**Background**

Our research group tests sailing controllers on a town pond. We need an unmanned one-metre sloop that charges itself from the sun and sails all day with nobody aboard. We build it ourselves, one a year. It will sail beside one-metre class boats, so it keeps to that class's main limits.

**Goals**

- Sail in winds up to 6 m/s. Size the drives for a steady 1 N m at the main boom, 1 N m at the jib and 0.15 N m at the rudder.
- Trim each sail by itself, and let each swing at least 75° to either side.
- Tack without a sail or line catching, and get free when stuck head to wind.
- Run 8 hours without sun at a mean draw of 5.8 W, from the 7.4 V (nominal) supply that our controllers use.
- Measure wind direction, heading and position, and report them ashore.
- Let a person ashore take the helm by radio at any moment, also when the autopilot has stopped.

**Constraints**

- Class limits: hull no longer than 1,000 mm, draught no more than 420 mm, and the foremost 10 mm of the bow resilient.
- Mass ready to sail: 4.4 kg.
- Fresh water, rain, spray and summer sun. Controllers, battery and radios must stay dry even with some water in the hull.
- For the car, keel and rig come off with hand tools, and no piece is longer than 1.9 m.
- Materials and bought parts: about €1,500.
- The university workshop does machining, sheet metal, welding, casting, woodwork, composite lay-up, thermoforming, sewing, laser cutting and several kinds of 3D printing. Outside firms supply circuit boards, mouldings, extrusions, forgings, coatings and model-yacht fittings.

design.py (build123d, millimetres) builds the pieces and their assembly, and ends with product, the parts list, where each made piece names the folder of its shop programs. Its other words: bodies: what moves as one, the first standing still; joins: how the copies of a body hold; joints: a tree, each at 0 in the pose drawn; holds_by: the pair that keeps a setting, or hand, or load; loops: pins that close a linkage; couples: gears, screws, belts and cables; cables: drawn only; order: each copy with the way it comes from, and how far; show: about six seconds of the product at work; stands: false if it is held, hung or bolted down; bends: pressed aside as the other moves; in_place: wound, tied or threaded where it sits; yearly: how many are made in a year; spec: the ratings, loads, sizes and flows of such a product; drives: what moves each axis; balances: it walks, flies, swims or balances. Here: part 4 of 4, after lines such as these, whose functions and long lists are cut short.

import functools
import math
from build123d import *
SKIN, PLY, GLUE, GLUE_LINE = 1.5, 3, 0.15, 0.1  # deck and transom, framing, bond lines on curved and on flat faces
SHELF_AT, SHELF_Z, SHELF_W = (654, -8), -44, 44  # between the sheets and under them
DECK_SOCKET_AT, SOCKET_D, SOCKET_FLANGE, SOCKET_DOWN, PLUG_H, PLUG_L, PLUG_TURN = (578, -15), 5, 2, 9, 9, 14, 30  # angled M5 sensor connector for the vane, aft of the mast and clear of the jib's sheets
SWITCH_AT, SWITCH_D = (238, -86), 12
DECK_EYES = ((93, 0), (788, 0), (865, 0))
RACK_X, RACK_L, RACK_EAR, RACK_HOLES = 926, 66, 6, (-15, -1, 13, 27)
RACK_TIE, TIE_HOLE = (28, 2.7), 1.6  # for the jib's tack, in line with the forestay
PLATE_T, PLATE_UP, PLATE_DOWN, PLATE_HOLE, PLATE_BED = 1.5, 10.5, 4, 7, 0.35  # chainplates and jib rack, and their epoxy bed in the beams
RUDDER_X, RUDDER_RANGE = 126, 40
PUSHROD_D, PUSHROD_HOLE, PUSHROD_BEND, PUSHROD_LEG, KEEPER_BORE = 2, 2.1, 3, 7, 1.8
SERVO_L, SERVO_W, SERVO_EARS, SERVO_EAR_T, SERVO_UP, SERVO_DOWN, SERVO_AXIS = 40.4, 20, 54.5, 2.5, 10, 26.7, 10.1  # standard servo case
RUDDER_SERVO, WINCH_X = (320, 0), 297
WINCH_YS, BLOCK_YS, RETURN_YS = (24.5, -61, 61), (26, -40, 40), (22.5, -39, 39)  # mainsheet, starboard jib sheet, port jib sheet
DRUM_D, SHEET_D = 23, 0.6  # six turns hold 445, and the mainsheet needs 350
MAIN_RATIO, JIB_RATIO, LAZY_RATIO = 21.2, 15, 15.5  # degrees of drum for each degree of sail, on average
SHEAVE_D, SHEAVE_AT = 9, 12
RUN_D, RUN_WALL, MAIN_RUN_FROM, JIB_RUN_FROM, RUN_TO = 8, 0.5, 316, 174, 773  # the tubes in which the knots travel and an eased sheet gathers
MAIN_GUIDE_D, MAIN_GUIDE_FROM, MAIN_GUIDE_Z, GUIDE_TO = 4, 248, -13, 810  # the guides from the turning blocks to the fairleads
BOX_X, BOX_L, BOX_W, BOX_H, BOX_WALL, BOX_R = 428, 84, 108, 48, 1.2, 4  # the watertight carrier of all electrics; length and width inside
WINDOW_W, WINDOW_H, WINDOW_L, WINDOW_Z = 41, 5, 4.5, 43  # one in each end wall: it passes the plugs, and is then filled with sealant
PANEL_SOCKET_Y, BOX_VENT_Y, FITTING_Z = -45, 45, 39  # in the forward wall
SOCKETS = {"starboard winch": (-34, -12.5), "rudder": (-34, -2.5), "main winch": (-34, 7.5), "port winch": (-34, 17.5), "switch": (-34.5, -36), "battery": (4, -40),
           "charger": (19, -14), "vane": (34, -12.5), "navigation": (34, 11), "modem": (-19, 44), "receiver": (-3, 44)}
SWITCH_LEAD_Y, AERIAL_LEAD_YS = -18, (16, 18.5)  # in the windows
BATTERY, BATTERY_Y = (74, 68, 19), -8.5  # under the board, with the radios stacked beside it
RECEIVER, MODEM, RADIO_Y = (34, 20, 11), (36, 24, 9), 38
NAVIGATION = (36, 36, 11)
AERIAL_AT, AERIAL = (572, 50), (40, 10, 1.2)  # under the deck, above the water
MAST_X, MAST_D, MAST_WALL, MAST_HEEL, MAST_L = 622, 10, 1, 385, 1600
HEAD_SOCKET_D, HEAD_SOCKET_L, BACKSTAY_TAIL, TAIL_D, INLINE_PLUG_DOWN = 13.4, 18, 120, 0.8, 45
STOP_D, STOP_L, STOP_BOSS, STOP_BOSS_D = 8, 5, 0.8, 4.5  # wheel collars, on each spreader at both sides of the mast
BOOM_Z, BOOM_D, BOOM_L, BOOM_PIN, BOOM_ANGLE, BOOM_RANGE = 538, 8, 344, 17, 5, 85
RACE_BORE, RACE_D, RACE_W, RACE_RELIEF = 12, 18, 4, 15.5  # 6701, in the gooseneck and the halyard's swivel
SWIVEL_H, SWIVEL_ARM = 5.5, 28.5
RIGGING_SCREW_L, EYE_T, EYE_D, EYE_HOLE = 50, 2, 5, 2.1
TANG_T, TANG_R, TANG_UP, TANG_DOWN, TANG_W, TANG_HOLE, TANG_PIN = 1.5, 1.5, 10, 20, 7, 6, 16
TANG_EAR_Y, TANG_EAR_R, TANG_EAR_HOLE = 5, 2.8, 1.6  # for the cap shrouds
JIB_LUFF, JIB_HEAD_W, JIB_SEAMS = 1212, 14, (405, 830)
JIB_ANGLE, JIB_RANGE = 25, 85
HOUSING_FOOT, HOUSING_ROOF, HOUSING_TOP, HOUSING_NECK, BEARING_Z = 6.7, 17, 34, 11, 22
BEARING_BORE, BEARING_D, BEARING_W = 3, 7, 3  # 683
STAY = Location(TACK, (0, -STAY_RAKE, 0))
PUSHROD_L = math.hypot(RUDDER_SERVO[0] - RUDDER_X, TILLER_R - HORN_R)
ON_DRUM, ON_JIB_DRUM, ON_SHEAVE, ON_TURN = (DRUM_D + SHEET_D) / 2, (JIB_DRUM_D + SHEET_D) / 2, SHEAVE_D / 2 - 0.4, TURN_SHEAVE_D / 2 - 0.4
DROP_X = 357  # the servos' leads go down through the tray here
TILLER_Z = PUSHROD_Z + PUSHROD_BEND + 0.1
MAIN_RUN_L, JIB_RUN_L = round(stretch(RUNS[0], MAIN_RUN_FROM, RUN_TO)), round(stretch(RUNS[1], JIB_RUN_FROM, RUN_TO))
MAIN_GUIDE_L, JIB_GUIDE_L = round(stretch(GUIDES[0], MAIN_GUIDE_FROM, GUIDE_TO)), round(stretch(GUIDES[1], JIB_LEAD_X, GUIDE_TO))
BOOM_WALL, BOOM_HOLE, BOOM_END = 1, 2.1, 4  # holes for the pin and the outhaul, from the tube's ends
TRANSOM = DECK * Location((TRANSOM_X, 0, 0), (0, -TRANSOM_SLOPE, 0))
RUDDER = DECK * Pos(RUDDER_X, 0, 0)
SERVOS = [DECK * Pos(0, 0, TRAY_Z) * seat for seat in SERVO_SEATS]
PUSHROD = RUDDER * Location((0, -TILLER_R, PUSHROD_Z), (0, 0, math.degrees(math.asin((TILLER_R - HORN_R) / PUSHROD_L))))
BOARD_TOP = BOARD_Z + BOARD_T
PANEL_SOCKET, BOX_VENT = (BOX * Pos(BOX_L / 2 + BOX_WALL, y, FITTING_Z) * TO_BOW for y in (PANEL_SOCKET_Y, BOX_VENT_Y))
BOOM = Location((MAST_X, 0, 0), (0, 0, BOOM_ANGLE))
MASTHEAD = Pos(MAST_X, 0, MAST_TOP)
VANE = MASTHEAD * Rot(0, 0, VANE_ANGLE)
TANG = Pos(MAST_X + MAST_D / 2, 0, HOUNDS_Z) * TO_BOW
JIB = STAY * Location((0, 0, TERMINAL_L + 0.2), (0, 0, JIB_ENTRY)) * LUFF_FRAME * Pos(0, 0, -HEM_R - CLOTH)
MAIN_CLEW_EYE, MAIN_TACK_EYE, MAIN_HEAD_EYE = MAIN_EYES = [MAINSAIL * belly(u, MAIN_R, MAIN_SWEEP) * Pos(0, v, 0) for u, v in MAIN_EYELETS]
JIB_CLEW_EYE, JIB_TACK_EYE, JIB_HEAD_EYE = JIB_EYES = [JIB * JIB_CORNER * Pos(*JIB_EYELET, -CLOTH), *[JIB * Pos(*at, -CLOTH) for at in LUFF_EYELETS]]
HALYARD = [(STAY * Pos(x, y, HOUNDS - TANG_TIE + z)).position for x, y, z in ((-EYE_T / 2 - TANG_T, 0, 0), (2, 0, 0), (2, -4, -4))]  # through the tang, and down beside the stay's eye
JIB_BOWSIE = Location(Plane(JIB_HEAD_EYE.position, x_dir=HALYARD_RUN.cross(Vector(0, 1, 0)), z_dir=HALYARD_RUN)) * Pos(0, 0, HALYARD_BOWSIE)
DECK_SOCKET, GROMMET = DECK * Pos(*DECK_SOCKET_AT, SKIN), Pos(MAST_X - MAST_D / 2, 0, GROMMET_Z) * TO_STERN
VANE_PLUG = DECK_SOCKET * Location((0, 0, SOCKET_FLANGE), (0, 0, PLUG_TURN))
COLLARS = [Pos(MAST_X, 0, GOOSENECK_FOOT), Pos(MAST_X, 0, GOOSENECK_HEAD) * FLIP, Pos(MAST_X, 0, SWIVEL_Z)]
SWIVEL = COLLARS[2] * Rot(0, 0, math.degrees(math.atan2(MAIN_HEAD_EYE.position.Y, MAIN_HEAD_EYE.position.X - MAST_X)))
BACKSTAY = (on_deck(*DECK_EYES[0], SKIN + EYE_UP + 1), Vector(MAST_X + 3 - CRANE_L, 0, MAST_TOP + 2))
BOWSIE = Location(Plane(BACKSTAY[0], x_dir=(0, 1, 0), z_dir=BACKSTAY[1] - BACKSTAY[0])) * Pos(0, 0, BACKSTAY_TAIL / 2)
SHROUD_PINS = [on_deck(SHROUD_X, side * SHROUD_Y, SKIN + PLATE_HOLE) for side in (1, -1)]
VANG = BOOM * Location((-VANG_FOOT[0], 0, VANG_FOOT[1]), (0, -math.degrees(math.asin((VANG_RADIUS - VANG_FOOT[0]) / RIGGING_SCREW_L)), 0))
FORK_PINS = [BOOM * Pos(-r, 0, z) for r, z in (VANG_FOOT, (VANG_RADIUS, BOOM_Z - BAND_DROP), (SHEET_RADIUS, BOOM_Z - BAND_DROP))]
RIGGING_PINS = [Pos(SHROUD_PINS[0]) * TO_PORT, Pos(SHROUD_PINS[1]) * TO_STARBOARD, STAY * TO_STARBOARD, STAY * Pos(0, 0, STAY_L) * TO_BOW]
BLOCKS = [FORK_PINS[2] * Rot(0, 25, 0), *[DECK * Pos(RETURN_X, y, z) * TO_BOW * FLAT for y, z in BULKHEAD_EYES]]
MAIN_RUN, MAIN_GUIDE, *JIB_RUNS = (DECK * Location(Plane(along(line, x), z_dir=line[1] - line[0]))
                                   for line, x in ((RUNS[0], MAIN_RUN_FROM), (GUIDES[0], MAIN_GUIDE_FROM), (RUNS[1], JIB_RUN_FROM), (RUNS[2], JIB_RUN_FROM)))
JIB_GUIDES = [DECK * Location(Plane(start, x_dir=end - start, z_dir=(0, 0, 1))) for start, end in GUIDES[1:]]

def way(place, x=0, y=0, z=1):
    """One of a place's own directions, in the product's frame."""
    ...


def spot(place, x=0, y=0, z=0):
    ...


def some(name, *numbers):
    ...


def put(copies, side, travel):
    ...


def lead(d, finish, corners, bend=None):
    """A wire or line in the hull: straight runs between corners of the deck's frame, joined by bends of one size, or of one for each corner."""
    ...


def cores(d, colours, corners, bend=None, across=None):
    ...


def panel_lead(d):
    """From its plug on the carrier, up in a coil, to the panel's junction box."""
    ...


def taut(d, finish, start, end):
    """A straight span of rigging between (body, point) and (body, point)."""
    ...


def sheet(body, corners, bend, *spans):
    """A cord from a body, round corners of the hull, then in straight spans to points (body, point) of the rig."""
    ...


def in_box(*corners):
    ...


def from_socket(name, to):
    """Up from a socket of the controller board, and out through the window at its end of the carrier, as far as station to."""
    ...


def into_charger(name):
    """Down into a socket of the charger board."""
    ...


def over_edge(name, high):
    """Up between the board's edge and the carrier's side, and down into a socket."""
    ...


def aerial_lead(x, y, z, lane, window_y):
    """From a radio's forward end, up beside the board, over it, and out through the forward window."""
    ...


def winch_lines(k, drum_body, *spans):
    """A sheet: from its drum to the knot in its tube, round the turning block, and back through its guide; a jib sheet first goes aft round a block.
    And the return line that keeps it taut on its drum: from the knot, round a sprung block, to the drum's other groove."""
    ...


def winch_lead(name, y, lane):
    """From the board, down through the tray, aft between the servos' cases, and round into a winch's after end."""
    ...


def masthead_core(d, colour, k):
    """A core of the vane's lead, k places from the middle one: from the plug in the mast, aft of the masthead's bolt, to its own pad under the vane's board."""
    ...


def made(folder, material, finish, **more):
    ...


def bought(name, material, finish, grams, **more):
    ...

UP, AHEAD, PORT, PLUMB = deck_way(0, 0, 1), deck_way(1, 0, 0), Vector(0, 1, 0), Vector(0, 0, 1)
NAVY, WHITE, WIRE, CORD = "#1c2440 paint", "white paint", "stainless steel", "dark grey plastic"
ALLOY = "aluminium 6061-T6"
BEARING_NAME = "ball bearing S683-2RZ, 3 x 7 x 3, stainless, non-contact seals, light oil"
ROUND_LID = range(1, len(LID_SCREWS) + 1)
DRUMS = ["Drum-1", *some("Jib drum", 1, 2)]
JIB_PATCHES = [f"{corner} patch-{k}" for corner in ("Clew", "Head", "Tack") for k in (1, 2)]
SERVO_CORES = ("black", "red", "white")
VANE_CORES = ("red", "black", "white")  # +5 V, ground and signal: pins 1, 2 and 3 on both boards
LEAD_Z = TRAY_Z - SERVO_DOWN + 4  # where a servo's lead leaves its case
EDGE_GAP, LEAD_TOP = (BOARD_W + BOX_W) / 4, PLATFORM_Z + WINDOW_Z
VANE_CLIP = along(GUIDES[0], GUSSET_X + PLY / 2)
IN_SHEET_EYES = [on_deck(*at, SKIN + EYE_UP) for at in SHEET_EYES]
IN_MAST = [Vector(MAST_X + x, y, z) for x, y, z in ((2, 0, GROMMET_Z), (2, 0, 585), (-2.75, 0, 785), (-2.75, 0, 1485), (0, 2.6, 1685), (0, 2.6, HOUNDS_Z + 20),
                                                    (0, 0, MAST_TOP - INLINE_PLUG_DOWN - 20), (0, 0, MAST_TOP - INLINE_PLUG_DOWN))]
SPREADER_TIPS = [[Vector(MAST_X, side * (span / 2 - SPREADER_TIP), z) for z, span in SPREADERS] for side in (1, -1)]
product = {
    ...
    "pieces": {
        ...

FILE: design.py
        "Main eyelet": bought("eyelet with washer 3 mm, rim 6, brass", "brass", "nickel plated", 0.13, set=True),
        "Jib eyelet": bought("eyelet with washer 3 mm, rim 6, brass", "brass", "black paint", 0.13, set=True),
        "Clew lashing": bought("polyester cord 1 mm", "polyester cord", "white fabric", 0.05),
        "Masthead": made("masthead", "PA12", "black plastic"),
        "Vane board": made("vane_board", "FR4", "green"),
        "Vane housing": made("vane_housing", ALLOY, "aluminium"),
        "Bearing outer ring": bought(BEARING_NAME, "stainless steel 420", "stainless steel", 0.3),
        "Bearing inner ring": bought(BEARING_NAME, "stainless steel 420", "stainless steel", 0.15),
        "Bearing spacer": made("bearing_spacer", ALLOY, "aluminium"),
        "Vane pin": bought("ground stainless shaft 3 f7 x 30, chamfered", "stainless steel 316", "stainless steel", 1.7),
        "Magnet carrier": made("magnet_carrier", ALLOY, "aluminium"),
        "Vane magnet": bought("diametric magnet 6 x 2.5 for a magnetic angle encoder", "neodymium", "nickel plated", 0.5),
        "Vane": made("vane", "PA12", "black plastic"),
        "Vane weight": made("vane_weight", "brass C360", "brass"),
    },
    "bodies": {
        "hull": [],
        "rudder": ["Rudder stock-1", "Rudder blade-1", "Blade pin-1", "Tiller-1", "Set screw-1"],
        "servo horn": ["Rudder servo output-1"],
        "pushrod": ["Pushrod-1", "Keeper-1", "Keeper-2"],
        **{f"{name} drum": [f"Winch output-{k}", drum, *some("Drum screw", 2 * k - 1, 2 * k)] for k, (name, drum) in enumerate(zip(("main", "starboard", "port"), DRUMS), 1)},
        "halyard swivel": ["Halyard swivel-1", "Mast bearing outer ring-3"],
        "main boom": ["Gooseneck-1", "Boom-1", "Boom pin-1", "Rigging screw-1", "Block shell-1", "Block sheave-1", *some("Boom band", 1, 2), *some("Fork pin", 1, 2, 3),
                      *some("Pin nut", 1, 2, 3, 4), "Mainsail-1", "Main seam tape-1", "Upper main tape-1", *some("Main eyelet", 1, 2, 3), "Clew lashing-1", *some("Mast bearing outer ring", 1, 2)],
        "jib": ["Jib-1", "Lower jib tape-1", "Upper jib tape-1", *some("Jib eyelet", 1, 2, 3), *JIB_PATCHES],
        "vane": ["Vane-1", "Vane weight-1", "Vane pin-1", "Magnet carrier-1", "Vane magnet-1", *some("Bearing inner ring", 1, 2)],
    },
    # Glue is epoxy on bare, keyed faces, with a fillet at each frame; hull, transom, its frame and the drain socket are all ASA, and are solvent-cemented.
    # Battery, receiver, modem and navigation module sit on foam tape; patches, aerial, gaskets and panel tape are self-adhesive; bearings on metal seats sit in retaining compound;
    # The bulb's slot and counterbore are filled with epoxy, so that no water lies between brass, screw and anodised fin.
    # The fin's head is waxed and bedded once in epoxy, which takes the play out of its pocket and lets it come out again.
    # Keel stud, set screws, mast screw and deck nuts are set with thread lock, the drum screws with a grade for plastics; eyes and screws that pass the deck are bedded in sealant.
    "joins": [
        *[[copy, "Hull-1", "glue"] for copy in (
            "Trunk-1", "Aft bulkhead-1", "Aft ring frame-1", "Floor-1", "Keel gusset-1", "Keel gusset-2", "Fore ring frame-1", "Fore bulkhead-1", "Sheer rail-1", "Sheer rail-2",
            "Rubbing strake-1", "Rubbing strake-2", "Transom-1", "Transom frame-1", "Bow bumper-1", "Stem post-1", "Deck-1", "Rudder foot-1", "Rudder tube-1")],
        *[[copy, "Deck-1", "glue"] for copy in (
            "Sheer rail-1", "Sheer rail-2", "Aft bulkhead-1", "Aft ring frame-1", "Keel gusset-1", "Keel gusset-2", "Fore ring frame-1", "Fore bulkhead-1", "Stern beam-1", "Mast beam-1",
            "King plank-1", "Hatch frame-1", "Breakwater-1", "Breakwater-2", "Rudder cap-1", "Main fairlead-1", "Jib fairlead-1", "Jib fairlead-2", "Cleat-1", "Cleat-2",
            "Rubbing strake-1", "Rubbing strake-2", "Keel tube-1", "Chainplate-1", "Chainplate-2", "Jib rack-1", "Transom-1", "Aerial-1", "Trunk-1",
            "Stem post-1", "Deck patch-1", "Deck patch-2", "Tiller patch-1", *some("Fairlead pad", 1, 2, 3))],
        *[[copy, "Fairlead pad-1", "glue"] for copy in ("Main fairlead-1", "Aft ring frame-1")],
        *[[copy, f"Jib fairlead-{k}", "glue"] for k in (1, 2) for copy in (f"Fairlead pad-{k + 1}", f"Jib sheet guide-{k}")],
        *[[f"Jib sheet {name}-{k}", copy, "glue"] for k in (1, 2) for name in ("tube", "guide") for copy in (f"Keel gusset-{3 - k}", "Fore ring frame-1")],
        *[[f"Mainsheet {name}-1", copy, "glue"] for name in ("tube", "guide") for copy in ("Keel gusset-1", "Fore ring frame-1")],
        *[[copy, "Aft ring frame-1", "glue"] for copy in ("Mainsheet guide-1", *some("Jib sheet tube", 1, 2))],
        *[[copy, "Board carrier-1", "glue"] for copy in ("Carrier gasket-1", "Aft lead seal-1", "Fore lead seal-1", "Panel socket-1", "Vent-2", "Battery-1", "Telemetry modem-1")],
        *[[copy, "Trunk-1", "glue"] for copy in ("Keel gusset-1", "Keel gusset-2", "Mast strut-1", "Mast strut-2", "Keel tube-1", "Mast beam-1")],
        *[[copy, "Hatch frame-1", "glue"] for copy in ("Hatch gasket-1", *some("Cap nut", *ROUND_LID), *some("Nut pad", *ROUND_LID))],
        *[[f"Cap nut-{k}", f"Nut pad-{k}", "glue"] for k in ROUND_LID],
        *[[copy, "Mainsail-1", "stake"] for copy in some("Main eyelet", 1, 2, 3)],
        *[[copy, "Mainsail-1", "sew"] for copy in ("Main seam tape-1", "Upper main tape-1")],
        *[[copy, "Jib-1", "stake"] for copy in some("Jib eyelet", 1, 2, 3)],
        *[[copy, "Platform-1", "glue"] for copy in ("Floor-1", "Keel gusset-1", "Keel gusset-2", "Board carrier-1")],
        *[[f"Mast bearing outer ring-{k}", copy, "glue"] for k, copy in enumerate(("Gooseneck-1", "Gooseneck-1", "Halyard swivel-1"), 1)],
        *[[copy, "Jib-1", "sew"] for copy in ("Lower jib tape-1", "Upper jib tape-1", *JIB_PATCHES)],
        *[[copy, "Forestay-1", "crimp"] for copy in some("Stay terminal", 1, 2)],
        *[[copy, "Vane pin-1", "glue"] for copy in ("Vane-1", "Magnet carrier-1", *some("Bearing inner ring", 1, 2))],
        *[[copy, "Panel tape-1", "glue"] for copy in ("Hatch lid-1", "Solar panel-1")],
        *[[copy, "Mast beam-1", "glue"] for copy in some("Mast strut", 1, 2)],
        *[[copy, "Servo tray-1", "glue"] for copy in ("Aft ring frame-1", "Floor-1")],
        *[[copy, "Rudder brace-1", "glue"] for copy in ("Aft bulkhead-1", "Rudder tube-1", "Rudder foot-1")],
        *[[copy, "Transom-1", "glue"] for copy in ("Stern beam-1", "Transom frame-1", "Drain socket-1")],
        *[[copy, "Navigation shelf-1", "glue"] for copy in ("Fore ring frame-1", "Navigation module-1")],
        *[[copy, "Rudder blade-1", "glue"] for copy in ("Rudder stock-1", "Blade pin-1")],
        *[[copy, "Boom-1", "glue"] for copy in some("Boom band", 1, 2)],
        *[[copy, "Pushrod-1", "press"] for copy in some("Keeper", 1, 2)],
        *[[copy, f"Line spring-{k}", "linked"] for k in (1, 2, 3) for copy in (f"Deck eye-{k + len(DECK_EYES)}", f"Block shell-{k + 1}")],
        *[[copy, "Clew lashing-1", "tie"] for copy in ("Boom-1", "Main eyelet-1")],
        *[[copy, "Vane housing-1", "glue"] for copy in ("Masthead-1", *some("Bearing outer ring", 1, 2))],
        ["Drain plug-1", "Drain socket-1", "press"], ["Grommet-1", "Mast-1", "press"], ["Luff ferrule-1", "Forestay-1", "press"], ["Rudder tube-1", "Rudder foot-1", "glue"],
        ["Mast bearing inner ring-3", "Mast collar-3", "glue"], ["Radio receiver-1", "Telemetry modem-1", "glue"], ["Vane magnet-1", "Magnet carrier-1", "glue"],
        ["Fin-1", "Bulb-1", "glue"], ["Vane weight-1", "Vane-1", "glue"], ["Vane board-1", "Masthead-1", "glue"],
    ],
    "joints": [
        {"name": "rudder", "type": "hinge", "on": "hull", "moves": "rudder", "at": spot(RUDDER, z=TILLER_Z), "axis": UP, "range": [-RUDDER_RANGE, RUDDER_RANGE]},
        {"name": "rudder servo", "type": "hinge", "on": "hull", "moves": "servo horn", "at": spot(SERVOS[0], z=SERVO_UP), "axis": UP},
        {"name": "pushrod", "type": "hinge", "on": "rudder", "moves": "pushrod", "at": spot(PUSHROD, z=PUSHROD_BEND + 1.5), "axis": UP},
        {"name": "main boom", "type": "hinge", "on": "hull", "moves": "main boom", "at": [MAST_X, 0, BOOM_Z], "axis": PLUMB, "range": [-BOOM_RANGE - BOOM_ANGLE, BOOM_RANGE - BOOM_ANGLE]},
        {"name": "halyard swivel", "type": "hinge", "on": "hull", "moves": "halyard swivel", "at": spot(SWIVEL, z=RACE_W / 2), "axis": PLUMB},
        {"name": "jib", "type": "hinge", "on": "hull", "moves": "jib", "at": spot(STAY, z=JIB_LUFF / 2), "axis": way(STAY), "range": [-JIB_RANGE - JIB_ANGLE, JIB_RANGE - JIB_ANGLE]},
        *[{"name": f"{name} winch", "type": "hinge", "on": "hull", "moves": f"{name} drum", "at": spot(at, z=SERVO_UP), "axis": UP} for name, at in zip(("main", "starboard", "port"), SERVOS[1:])],
        {"name": "wind vane", "type": "hinge", "on": "hull", "moves": "vane", "at": spot(MASTHEAD, z=BEARING_Z + BEARING_W), "axis": PLUMB, "holds_by": "load"},
    ],
    "loops": [{"between": ["pushrod", "servo horn"], "at": spot(PUSHROD, PUSHROD_L, 0, -PUSHROD_BEND - 1.5), "axis": UP}],
    # A winch only hauls in: the wind pushes its sail out, to either side, as far as the sheet allows (the boom from 5 degrees, the jib from 14, or from 20 by its setting).
    # Each jib sheet has its own winch: the leeward one trims, and the windward one follows, so that neither sheet lies slack.
    # In a tack the jib and both its sheets pass ahead of mast and shrouds; aft of their eyes the sheets lie on the deck, under the boom's swing.
    "couples": [{"follows": follower, "drive": sail, "ratio": ratio, "cable": True} for follower, sail, ratio in (
        ("main winch", "main boom", -MAIN_RATIO), ("halyard swivel", "main boom", 1), ("starboard winch", "jib", JIB_RATIO), ("port winch", "jib", -LAZY_RATIO))],
    # A winch gives 1.1 N m at stall and a third of that for long; past blocks and leads that is 51 and 17 N on the mainsheet, 28 and 9 N on a jib sheet.
    # The sheets' levers are taken close-hauled: 88 on the boom and 135 on the jib at 20 degrees; they grow to 270 and more. On the other tack the port winch drives the jib.
    "drives": [{"joint": "rudder", "by": ["Rudder servo case-1", "Rudder servo output-1"], "rated": 0.18, "peak": 0.55, "speed": 320},
               {"joint": "main boom", "by": ["Winch case-1", "Winch output-1"], "rated": 1.5, "peak": 4.5, "speed": 19},
               {"joint": "jib", "by": ["Winch case-2", "Winch output-2"], "rated": 1.2, "peak": 3.6, "speed": 19},
               {"joint": "port winch", "by": ["Winch case-3", "Winch output-3"], "rated": 0.37, "peak": 1.1, "speed": 400}],
    "bends": [["Mainsail-1", copy] for copy in ("Lower spreader-1", "Upper spreader-1", *some("Spreader collar", 1, 2, 3, 4))],  # squared off, the sail lies against the spreaders
    # Supply: panel 18 V 0.33 A -> coiled lead and plug -> charger board: 8.2 V 0.67 A, which ends at a tenth of that and stops under 0 C and over 45 C by the pack's thermistor
    # -> 1.1 A fuse -> 7 A fuse -> battery 7.4 V 7 Ah; battery -> 7 A fuse -> transistor, whose gate the deck switch works -> the three regulators.
    # First servo rail 6 V 5 A: the rudder servo (1 A at stall) and the starboard winch (2 A). Second servo rail 6 V 5 A: the main and the port winch (2 A each).
    # All four stalled take 7 A from the pack, until the winches cut out. Each has its own three-wire lead; their pulses come from the multiplexer.
    # Logic rail 5 V 0.25 A: controllers, radio receiver (inputs of the multiplexer), modem (serial), navigation module (serial and I2C), vane encoder (pulse width, behind a 0.1 A fuse).
    # Stop: the transmitter's mode channel or a lost heartbeat gives the servos to the receiver; the deck switch cuts the drives.
    "cables": [
        *cores(1.2, SERVO_CORES, from_socket("rudder", DROP_X) + [(DROP_X, SOCKETS["rudder"][1], LEAD_Z), (RUDDER_SERVO[0] + SERVO_AXIS, 0, LEAD_Z)]),
        *[core for name, y, lane in zip(("main", "starboard", "port"), WINCH_YS, (39, -46, 46)) for core in winch_lead(f"{name} winch", y, lane)],
        *cores(1, ("white", "black"), in_box((*SOCKETS["switch"], BOARD_TOP), (*SOCKETS["switch"], WINDOW_Z), *[(-27, y, WINDOW_Z) for y in (SOCKETS["switch"][1], SWITCH_LEAD_Y)], (DROP_X + 6 - BOX_X, SWITCH_LEAD_Y, WINDOW_Z))
               + [(DROP_X + 6, SWITCH_LEAD_Y, -56), (345, -36, -56), (275, -36, -56), (255, -40, -63), (SWITCH_AT[0], -44, -63), (SWITCH_AT[0], -84, -56), (SWITCH_AT[0], -98, -38),
                  (SWITCH_AT[0], -98, -23), (*SWITCH_AT, -23), (*SWITCH_AT, SKIN - 18)]),
        *panel_lead(1.3),
        *cores(1, ("red", "black"), [spot(PANEL_SOCKET, z=-SOCKET_DOWN), *in_box((23, PANEL_SOCKET_Y, FITTING_Z), (23, -30, WINDOW_Z + 1), (30.5, -30, WINDOW_Z + 1)), *into_charger("panel")]),
        *cores(1, ("white", "white", "black", "red"), in_box(*[(*SOCKETS["charger"], z) for z in (BOARD_TOP, WINDOW_Z + 1)]) + into_charger("link"), across=AHEAD),
        *cores(1.8, ("red", "black", "white"), in_box(*[(SOCKETS["battery"][0], y, BATTERY[2] / 2) for y in (BATTERY_Y - BATTERY[1] / 2, -EDGE_GAP)]) + over_edge("battery", WINDOW_Z + 1), 6, AHEAD),
        *cores(0.8, ("red", "black", *["white"] * 5), in_box(*[(SOCKETS["receiver"][0], y, 16) for y in (RADIO_Y + RECEIVER[1] / 2, EDGE_GAP)]) + over_edge("receiver", 36), across=AHEAD),
        *cores(0.8, ("red", "black", "white", "white"), in_box((-MODEM[0] / 2, RADIO_Y, 5), (-23, RADIO_Y, 5), (-23, EDGE_GAP, 5)) + over_edge("modem", 36)),
        # Grey leads have three to six cores in one jacket
        lead(2, "grey plastic", from_socket("navigation", 490) + [(505, 17, LEAD_TOP), (610, 16, LEAD_TOP), (SHELF_AT[0] - NAVIGATION[0] / 2, SHELF_AT[1] + 12, LEAD_TOP)], 6),
        lead(1, "black plastic", aerial_lead(MODEM[0] / 2, RADIO_Y, 5, 24, AERIAL_LEAD_YS[1])  # the modem's quarter-wave aerial, taped to the frames
             + [(484, AERIAL_LEAD_YS[1], LEAD_TOP), (492, 60, -44), (524, 100, -44), (540, 103, -25), (680, 78, -24)]),
        lead(1, "black plastic", aerial_lead(RECEIVER[0] / 2, RADIO_Y + 4, 16, 22, AERIAL_LEAD_YS[0])
             + [(488, AERIAL_LEAD_YS[0], LEAD_TOP), (505, AERIAL_AT[1], -42), (524, AERIAL_AT[1], -42), (524, AERIAL_AT[1], -5), (AERIAL_AT[0] - AERIAL[0] / 2, AERIAL_AT[1], -AERIAL[2])]),

        *cores(0.7, VANE_CORES, from_socket("vane", 498) + [(508, -VANE_CLIP.Y, VANE_CLIP.Z), (560, -VANE_CLIP.Y, VANE_CLIP.Z), spot(DECK_SOCKET, z=VANE_CLIP.Z - SKIN), spot(DECK_SOCKET, z=-SOCKET_DOWN)], 5),
        lead(2, "grey plastic", [spot(VANE_PLUG, PLUG_L, 0, PLUG_H), spot(GROMMET, z=13), *IN_MAST], 6),
        *[masthead_core(0.7, colour, k) for k, colour in enumerate(VANE_CORES, -1)],
        # running rigging
        *winch_lines(0, "main drum", ("main boom", spot(BLOCKS[0], 0, 0, -SHEAVE_AT - ON_SHEAVE)), ("main boom", spot(FORK_PINS[1], -3.5))),
        *winch_lines(1, "starboard drum", ("hull", IN_SHEET_EYES[0]), ("jib", JIB_CLEW_EYE.position)),
        *winch_lines(2, "port drum", ("hull", IN_SHEET_EYES[1]), ("jib", JIB_CLEW_EYE.position)),
        sheet("hull", [(RACK_X + RACK_TIE[0], y, SKIN + RACK_TIE[1] + up) for y, up in ((EYE_T / 2 + PLATE_T, 0), (-4, 0), (-4, 4))], 3, ("jib", JIB_TACK_EYE.position)),  # the jib's tack lashing
        sheet("hull", HALYARD, 2, ("hull", spot(JIB_BOWSIE, z=-2)), ("jib", JIB_HEAD_EYE.position)),  # the jib's halyard, whose tail goes back to its bowsie
        taut(SHEET_D, CORD, ("jib", spot(JIB_HEAD_EYE, z=SHEET_D)), ("hull", spot(JIB_BOWSIE, 4, 0, 1.5))),
        taut(0.6, CORD, ("main boom", spot(BOOM, -BOOM_PIN - 10, 0, BOOM_Z + BOOM_D / 2)), ("main boom", MAIN_TACK_EYE.position)),  # downhaul
        taut(0.6, CORD, ("main boom", spot(BOOM, 2 * BOOM_END - BOOM_PIN - BOOM_L, 0, BOOM_Z + BOOM_D / 2)), ("main boom", MAIN_CLEW_EYE.position)),  # outhaul
        taut(0.6, CORD, ("halyard swivel", spot(SWIVEL, SWIVEL_ARM, 0, SWIVEL_H)), ("main boom", MAIN_HEAD_EYE.position)),  # halyard
        # standing rigging: the backstay with its cord tail; on each side a cap shroud to the tang's ear, seized at the spreaders' tips,
        # and a middle and a lower one, each with a crimped loop that is trapped between mast and spreader collar
        *[taut(d, finish, ("hull", end), ("hull", spot(BOWSIE, z=BACKSTAY_TAIL / 2))) for d, finish, end in zip((TAIL_D, 0.5), (CORD, WIRE), BACKSTAY)],
        taut(TAIL_D, CORD, ("hull", BACKSTAY[0] + PORT * TAIL_D), ("hull", spot(BOWSIE, 4, 0, 1.5))),
        *[taut(0.5, WIRE, ("hull", a), ("hull", b)) for side, foot, (lower, upper) in zip((1, -1), SHROUD_PINS, SPREADER_TIPS) for a, b in (
            (foot + (0, 0, RIGGING_SCREW_L + 2), lower), (lower, upper), (upper, spot(TANG, -TANG_HOLE, side * TANG_EAR_Y, 0)),
            *[(start, Vector(MAST_X, side * (MAST_D + STOP_BOSS) / 2, tip.Z - STOP_D / 2)) for start, tip in ((foot + (0, 0, RIGGING_SCREW_L + 2), lower), (lower, upper))])],
    ],
    "order": [
        {"put": ["Hull-1"]},
        put("Trunk-1", PLUMB, 140), put("Keel tube-1", PLUMB, 70), put(["Transom frame-1", "Rudder foot-1"], UP, 70), {"put": ["Stem post-1"], "path": [AHEAD * -15, UP * 60]},
        {"group": "fore bulkhead", "steps": [
            {"put": ["Fore bulkhead-1"]}, put(some("Deck eye", 4, 5, 6), -AHEAD, 14), put(some("Deck washer", 6, 7, 8), AHEAD, 10), put(some("Deck nut", 6, 7, 8), AHEAD, 10),
            *[put([f"Turning block shell-{k}", f"Turning block sheave-{k}"], -AHEAD, 14) for k in (1, 2, 3)], put(some("Block washer", 1, 2, 3), AHEAD, 10), put(some("Block nut", 1, 2, 3), AHEAD, 10)]},
        {"group": "aft bulkhead", "steps": [
            {"put": ["Aft bulkhead-1"]}, *[put([f"Turning block shell-{k}", f"Turning block sheave-{k}"], AHEAD, 14) for k in (4, 5)],
            put(some("Block washer", 4, 5), -AHEAD, 10), put(some("Block nut", 4, 5), -AHEAD, 10)]},
        {"group": "frames", "steps": [
            {"put": ["Platform-1"]}, put(some("Keel gusset", 1, 2), AHEAD, 10), put("Floor-1", -UP, 45), put("Servo tray-1", UP, 10), put("Aft ring frame-1", -AHEAD, 10), put("Fore ring frame-1", UP, 10),
            *[put(f"Jib sheet tube-{k}", -way(at), JIB_RUN_L) for k, at in enumerate(JIB_RUNS, 1)],
            *[{"put": [f"Jib sheet guide-{k}"], "path": [way(at, -1, 0, 0) * (JIB_GUIDE_L - 75), UP * 30]} for k, at in enumerate(JIB_GUIDES, 1)]]},
        put("@aft bulkhead", UP, 130), put("@fore bulkhead", UP, 130), put("@frames", UP, 130), put(some("Mast strut", 1, 2), UP, 130),
        put(some("Sheer rail", 1, 2), UP, 20),
        {"put": ["Rudder brace-1"], "path": [AHEAD * -5, UP * 60]}, put("Rudder tube-1", UP, 80),
        {"put": ["Navigation shelf-1"], "path": [AHEAD * 26, UP * 60]}, {"put": ["Navigation module-1"], "path": [AHEAD * 10, UP * 60]},
        *[step for k in (1, 2, 3) for step in (put([f"Block shell-{k + 1}", f"Block sheave-{k + 1}"], UP, 60), {"put": [f"Line spring-{k}"], "in_place": "opened"})],
        put(["Rudder servo case-1", "Rudder servo output-1"], UP, 80), put(some("Servo screw", 1, 2, 3, 4), UP, 60),
        {"put": ["Pushrod-1"], "path": [UP * 8, PORT * -8, UP * -8, AHEAD * 132, UP * 40]}, {"put": ["Keeper-2"], "path": [UP * -5, PORT * -12, UP * 60]},
        *[put([f"Winch case-{k}", f"Winch output-{k}"], UP, 80) for k in (1, 2, 3)], put(some("Servo screw", *range(5, 17)), UP, 60),
        {"group": "carrier", "steps": [
            {"put": ["Board carrier-1"]}, put(["Battery-1", "Telemetry modem-1"], UP, 55), put("Radio receiver-1", UP, 45), put("Controller board-1", UP, 30), put(some("Tapping screw", 1, 2, 3), UP, 30),
            put(some("Board spacer", 1, 2), UP, 30), put("Charger board-1", UP, 30), put(some("Charger screw", 1, 2), UP, 30),
            put(["Panel socket-1", "Vent-2"], AHEAD, 14), put(["Socket nut-2", "Vent nut-2"], -AHEAD, 12), put("Carrier gasket-1", UP, 10)]},
        put("@carrier", UP, 100), {"put": ["Aft lead seal-1", "Fore lead seal-1"], "in_place": "poured"}, put("Carrier cover-1", UP, 40), put(some("Tapping screw", *range(4, 12)), UP, 40),
        {"put": ["Panel plug-1"], "path": [AHEAD * 8, UP * 60]},
        put("Mainsheet tube-1", -way(MAIN_RUN), RUN_TO + 20), put("Mainsheet guide-1", -way(MAIN_GUIDE), GUIDE_TO + 20),
        {"group": "rudder", "steps": [{"put": ["Rudder blade-1"]}, put("Rudder stock-1", UP, 80), put("Blade pin-1", PORT, 14)]}, put("@rudder", -UP, 80),
        put("Tiller-1", UP, 50), put("Set screw-1", -PORT, 8), put("Keeper-1", UP, 20), put(DRUMS, UP, 40), put(some("Drum screw", *range(1, 7)), UP, 40),
        {"group": "deck", "steps": [
            {"put": ["Deck-1"]}, put(["Stern beam-1", "Hatch frame-1", "Mast beam-1", "King plank-1", "Aerial-1"], -UP, 10), put([*some("Nut pad", *ROUND_LID), *some("Fairlead pad", 1, 2, 3)], -UP, 10),
            put([*some("Cap nut", *ROUND_LID), "Jib rack-1", *some("Chainplate", 1, 2)], -UP, 20),
            put(["Breakwater-1", "Mast gate-1", "Main fairlead-1", "Vent-1", "Deck socket-1", *some("Cleat", 1, 2)], UP, 20),
            put("Breakwater-2", UP, 20), put(["Main switch body-1", "Main switch button-1"], UP, 25),
            put([*some("Gate screw", 1, 2), *some("Deck eye", 1, 2, 3, 7, 8)], UP, 20), put(some("Deck washer", *range(1, 6), 9, 10), -UP, 25),
            put([*some("Deck nut", *range(1, 6), 9, 10), "Switch nut-1", "Vent nut-1", "Socket nut-1"], -UP, 25)]},
        put("@deck", UP, 40), put(["Rudder cap-1", "Tiller patch-1", *some("Deck patch", 1, 2), *some("Jib fairlead", 1, 2)], UP, 10),
        put("Transom-1", way(TRANSOM), 20), put("Drain socket-1", way(TRANSOM), 15), put("Drain plug-1", way(TRANSOM), 15),
        put("Bow bumper-1", AHEAD, 20), put("Rubbing strake-1", PORT, 30), put("Rubbing strake-2", -PORT, 30),
        {"group": "keel", "steps": [{"put": ["Bulb-1"]}, put("Fin-1", PLUMB, 40), put("Bulb washer-1", -PLUMB, 20), put("Bulb screw-1", -PLUMB, 45), put("Keel stud-1", PLUMB, 15)]},
        put("@keel", -PLUMB, 130), put("Washer-1", PLUMB, 12), put("Keel nut-1", PLUMB, 12),
        put("Hatch gasket-1", UP, 15),
        {"group": "lid", "steps": [{"put": ["Hatch lid-1"]}, put("Panel tape-1", UP, 10), put("Solar panel-1", UP, 10)]},
        put("@lid", UP, 20), put([f"Washer-{k + 1}" for k in ROUND_LID], UP, 10), put(some("Lid screw", *ROUND_LID), UP, 15),
        {"group": "gooseneck", "steps": [{"put": ["Gooseneck-1"]}, *[put([f"Mast bearing outer ring-{k}", f"Mast bearing inner ring-{k}"], -way(COLLARS[k - 1]), 8) for k in (1, 2)]]},
        {"group": "swivel", "steps": [{"put": ["Halyard swivel-1"]}, put(["Mast bearing outer ring-3", "Mast bearing inner ring-3"], -PLUMB, 8)]},
        {"group": "boom", "steps": [
            {"put": ["Boom-1"]}, put("Boom band-1", way(BOOM, 1, 0, 0), 60), put("Boom band-2", way(BOOM, -1, 0, 0), 90), put("@gooseneck", way(BOOM, 1, 0, 0), 15),
            put("Boom pin-1", way(BOOM, 0, -1, 0), 20), put("Pin nut-1", way(BOOM, 0, 1, 0), 8), put("Rigging screw-1", way(VANG, -1, 0, 0), 20),
            put(["Block shell-1", "Block sheave-1"], -PLUMB, 15), put(some("Fork pin", 1, 2, 3), way(BOOM, 0, -1, 0), 12), put(some("Pin nut", 2, 3, 4), way(BOOM, 0, 1, 0), 8)]},
        {"group": "mainsail", "steps": [{"put": ["Mainsail-1"]}, put(["Main seam tape-1", "Upper main tape-1"], -PORT, 40), *[put(f"Main eyelet-{k + 1}", way(at), 6) for k, at in enumerate(MAIN_EYES)]]},
        {"group": "vane", "steps": [
            {"put": ["Vane housing-1"]}, put(["Bearing outer ring-1", "Bearing inner ring-1"], PLUMB, 20), put("Bearing spacer-1", PLUMB, 20),
            put(["Bearing outer ring-2", "Bearing inner ring-2"], PLUMB, 10), put("Vane pin-1", PLUMB, 30), put("Magnet carrier-1", -PLUMB, 20), put("Vane magnet-1", -PLUMB, 10),
            put("Vane-1", PLUMB, 20), put("Vane weight-1", way(VANE, 1, 0, 0), 10)]},
        {"group": "mast", "steps": [
            {"put": ["Mast-1"]}, put("Mast collar-2", -PLUMB, 180), put("@boom", -PLUMB, 180), put("Mast collar-1", -PLUMB, 130),
            put("@mainsail", PLUMB, 1450), {"put": ["Clew lashing-1"], "in_place": "tied"}, put("Mast collar-3", PLUMB, 40), put("@swivel", PLUMB, 30),
            put(["Lower spreader-1", "Upper spreader-1"], PORT, 90), put(some("Spreader collar", 1, 3), PORT, 70), put(some("Spreader collar", 2, 4), -PORT, 70),
            put(some("Collar screw", *range(1, 8)), [1, 0, 0], 6), put("Hounds tang-1", [1, 0, 0], 15), put("Mast bolt-1", [1, 0, 0], 20), put("Pin nut-9", [-1, 0, 0], 6),
            put("Grommet-1", [-1, 0, 0], 6), put("Masthead plug-1", PLUMB, 50), put("Masthead-1", PLUMB, 25), put("Mast bolt-2", -PORT, 20), put("Pin nut-10", PORT, 6),
            put("Vane board-1", PLUMB, 15), put("@vane", PLUMB, 15)]},
        put("@mast", PLUMB, 120), put("Mast screw-1", AHEAD, 14), put("Vane plug-1", UP, 10), put("Bowsie-1", PORT, 10),
        put("Rigging screw-2", PORT, 15), put("Rigging screw-3", -PORT, 15),
        {"group": "jib", "steps": [
            {"put": ["Jib-1"]}, put(["Clew patch-1"], way(JIB_CLEW_EYE, 0, 0, -1), 10), put(["Clew patch-2"], way(JIB_CLEW_EYE), 10), put("Jib eyelet-1", way(JIB_CLEW_EYE), 6),
            put(["Head patch-1", "Tack patch-1"], way(JIB, 0, 0, -1), 10), put(["Head patch-2", "Tack patch-2", "Upper jib tape-1"], way(JIB), 20),
            put(some("Jib eyelet", 2, 3), way(JIB), 6), put("Lower jib tape-1", way(JIB, 2, 0, -1), 30),
            put("Forestay-1", way(STAY), JIB_LUFF + 20), put("Luff ferrule-1", way(STAY), 170), put("Stay terminal-1", -way(STAY), 12), put("Stay terminal-2", way(STAY), 12)]},
        put("@jib", way(STAY, 1, -1, 0), 60), put("Bowsie-2", -PORT, 10), put("Pin nut-8", PORT, 12),
        *[put(f"Rigging pin-{k + 1}", way(at), 10) for k, at in enumerate(RIGGING_PINS)],
        *[put(f"Pin nut-{k + 5}", -way(at), 6) for k, at in enumerate(RIGGING_PINS[:3])],
    ],
    "show": [{"move": {"rudder": 35, "wind vane": -30}, "seconds": 0.6},
             {"move": {"main boom": 45, "jib": 33, "wind vane": 50, "rudder": 0}, "seconds": 2.4},
             {"move": {"rudder": -35}, "seconds": 0.4},
             {"move": {"main boom": 0, "jib": -5, "wind vane": -35, "rudder": 10}, "seconds": 2.4},
             {"move": {"rudder": 0, "jib": 0, "wind vane": 0}, "seconds": 1.1}],
    "balances": True,
    "stands": False,
    "spec": {"grams": 4400,
             # 1.85 W for the logic, and 3.9 W for the three working drives at the loads below: 46 of the pack's 48 Wh in 8 hours without sun
             "size": [1000, None, None], "volts": 7.4, "watts": 5.8, "run_hours": 8, "use": "outdoor, wet",
             "loads": [{"joint": "main boom", "newton_metres": 1}, {"joint": "jib", "newton_metres": 1}, {"joint": "rudder", "newton_metres": 0.15}]},
}
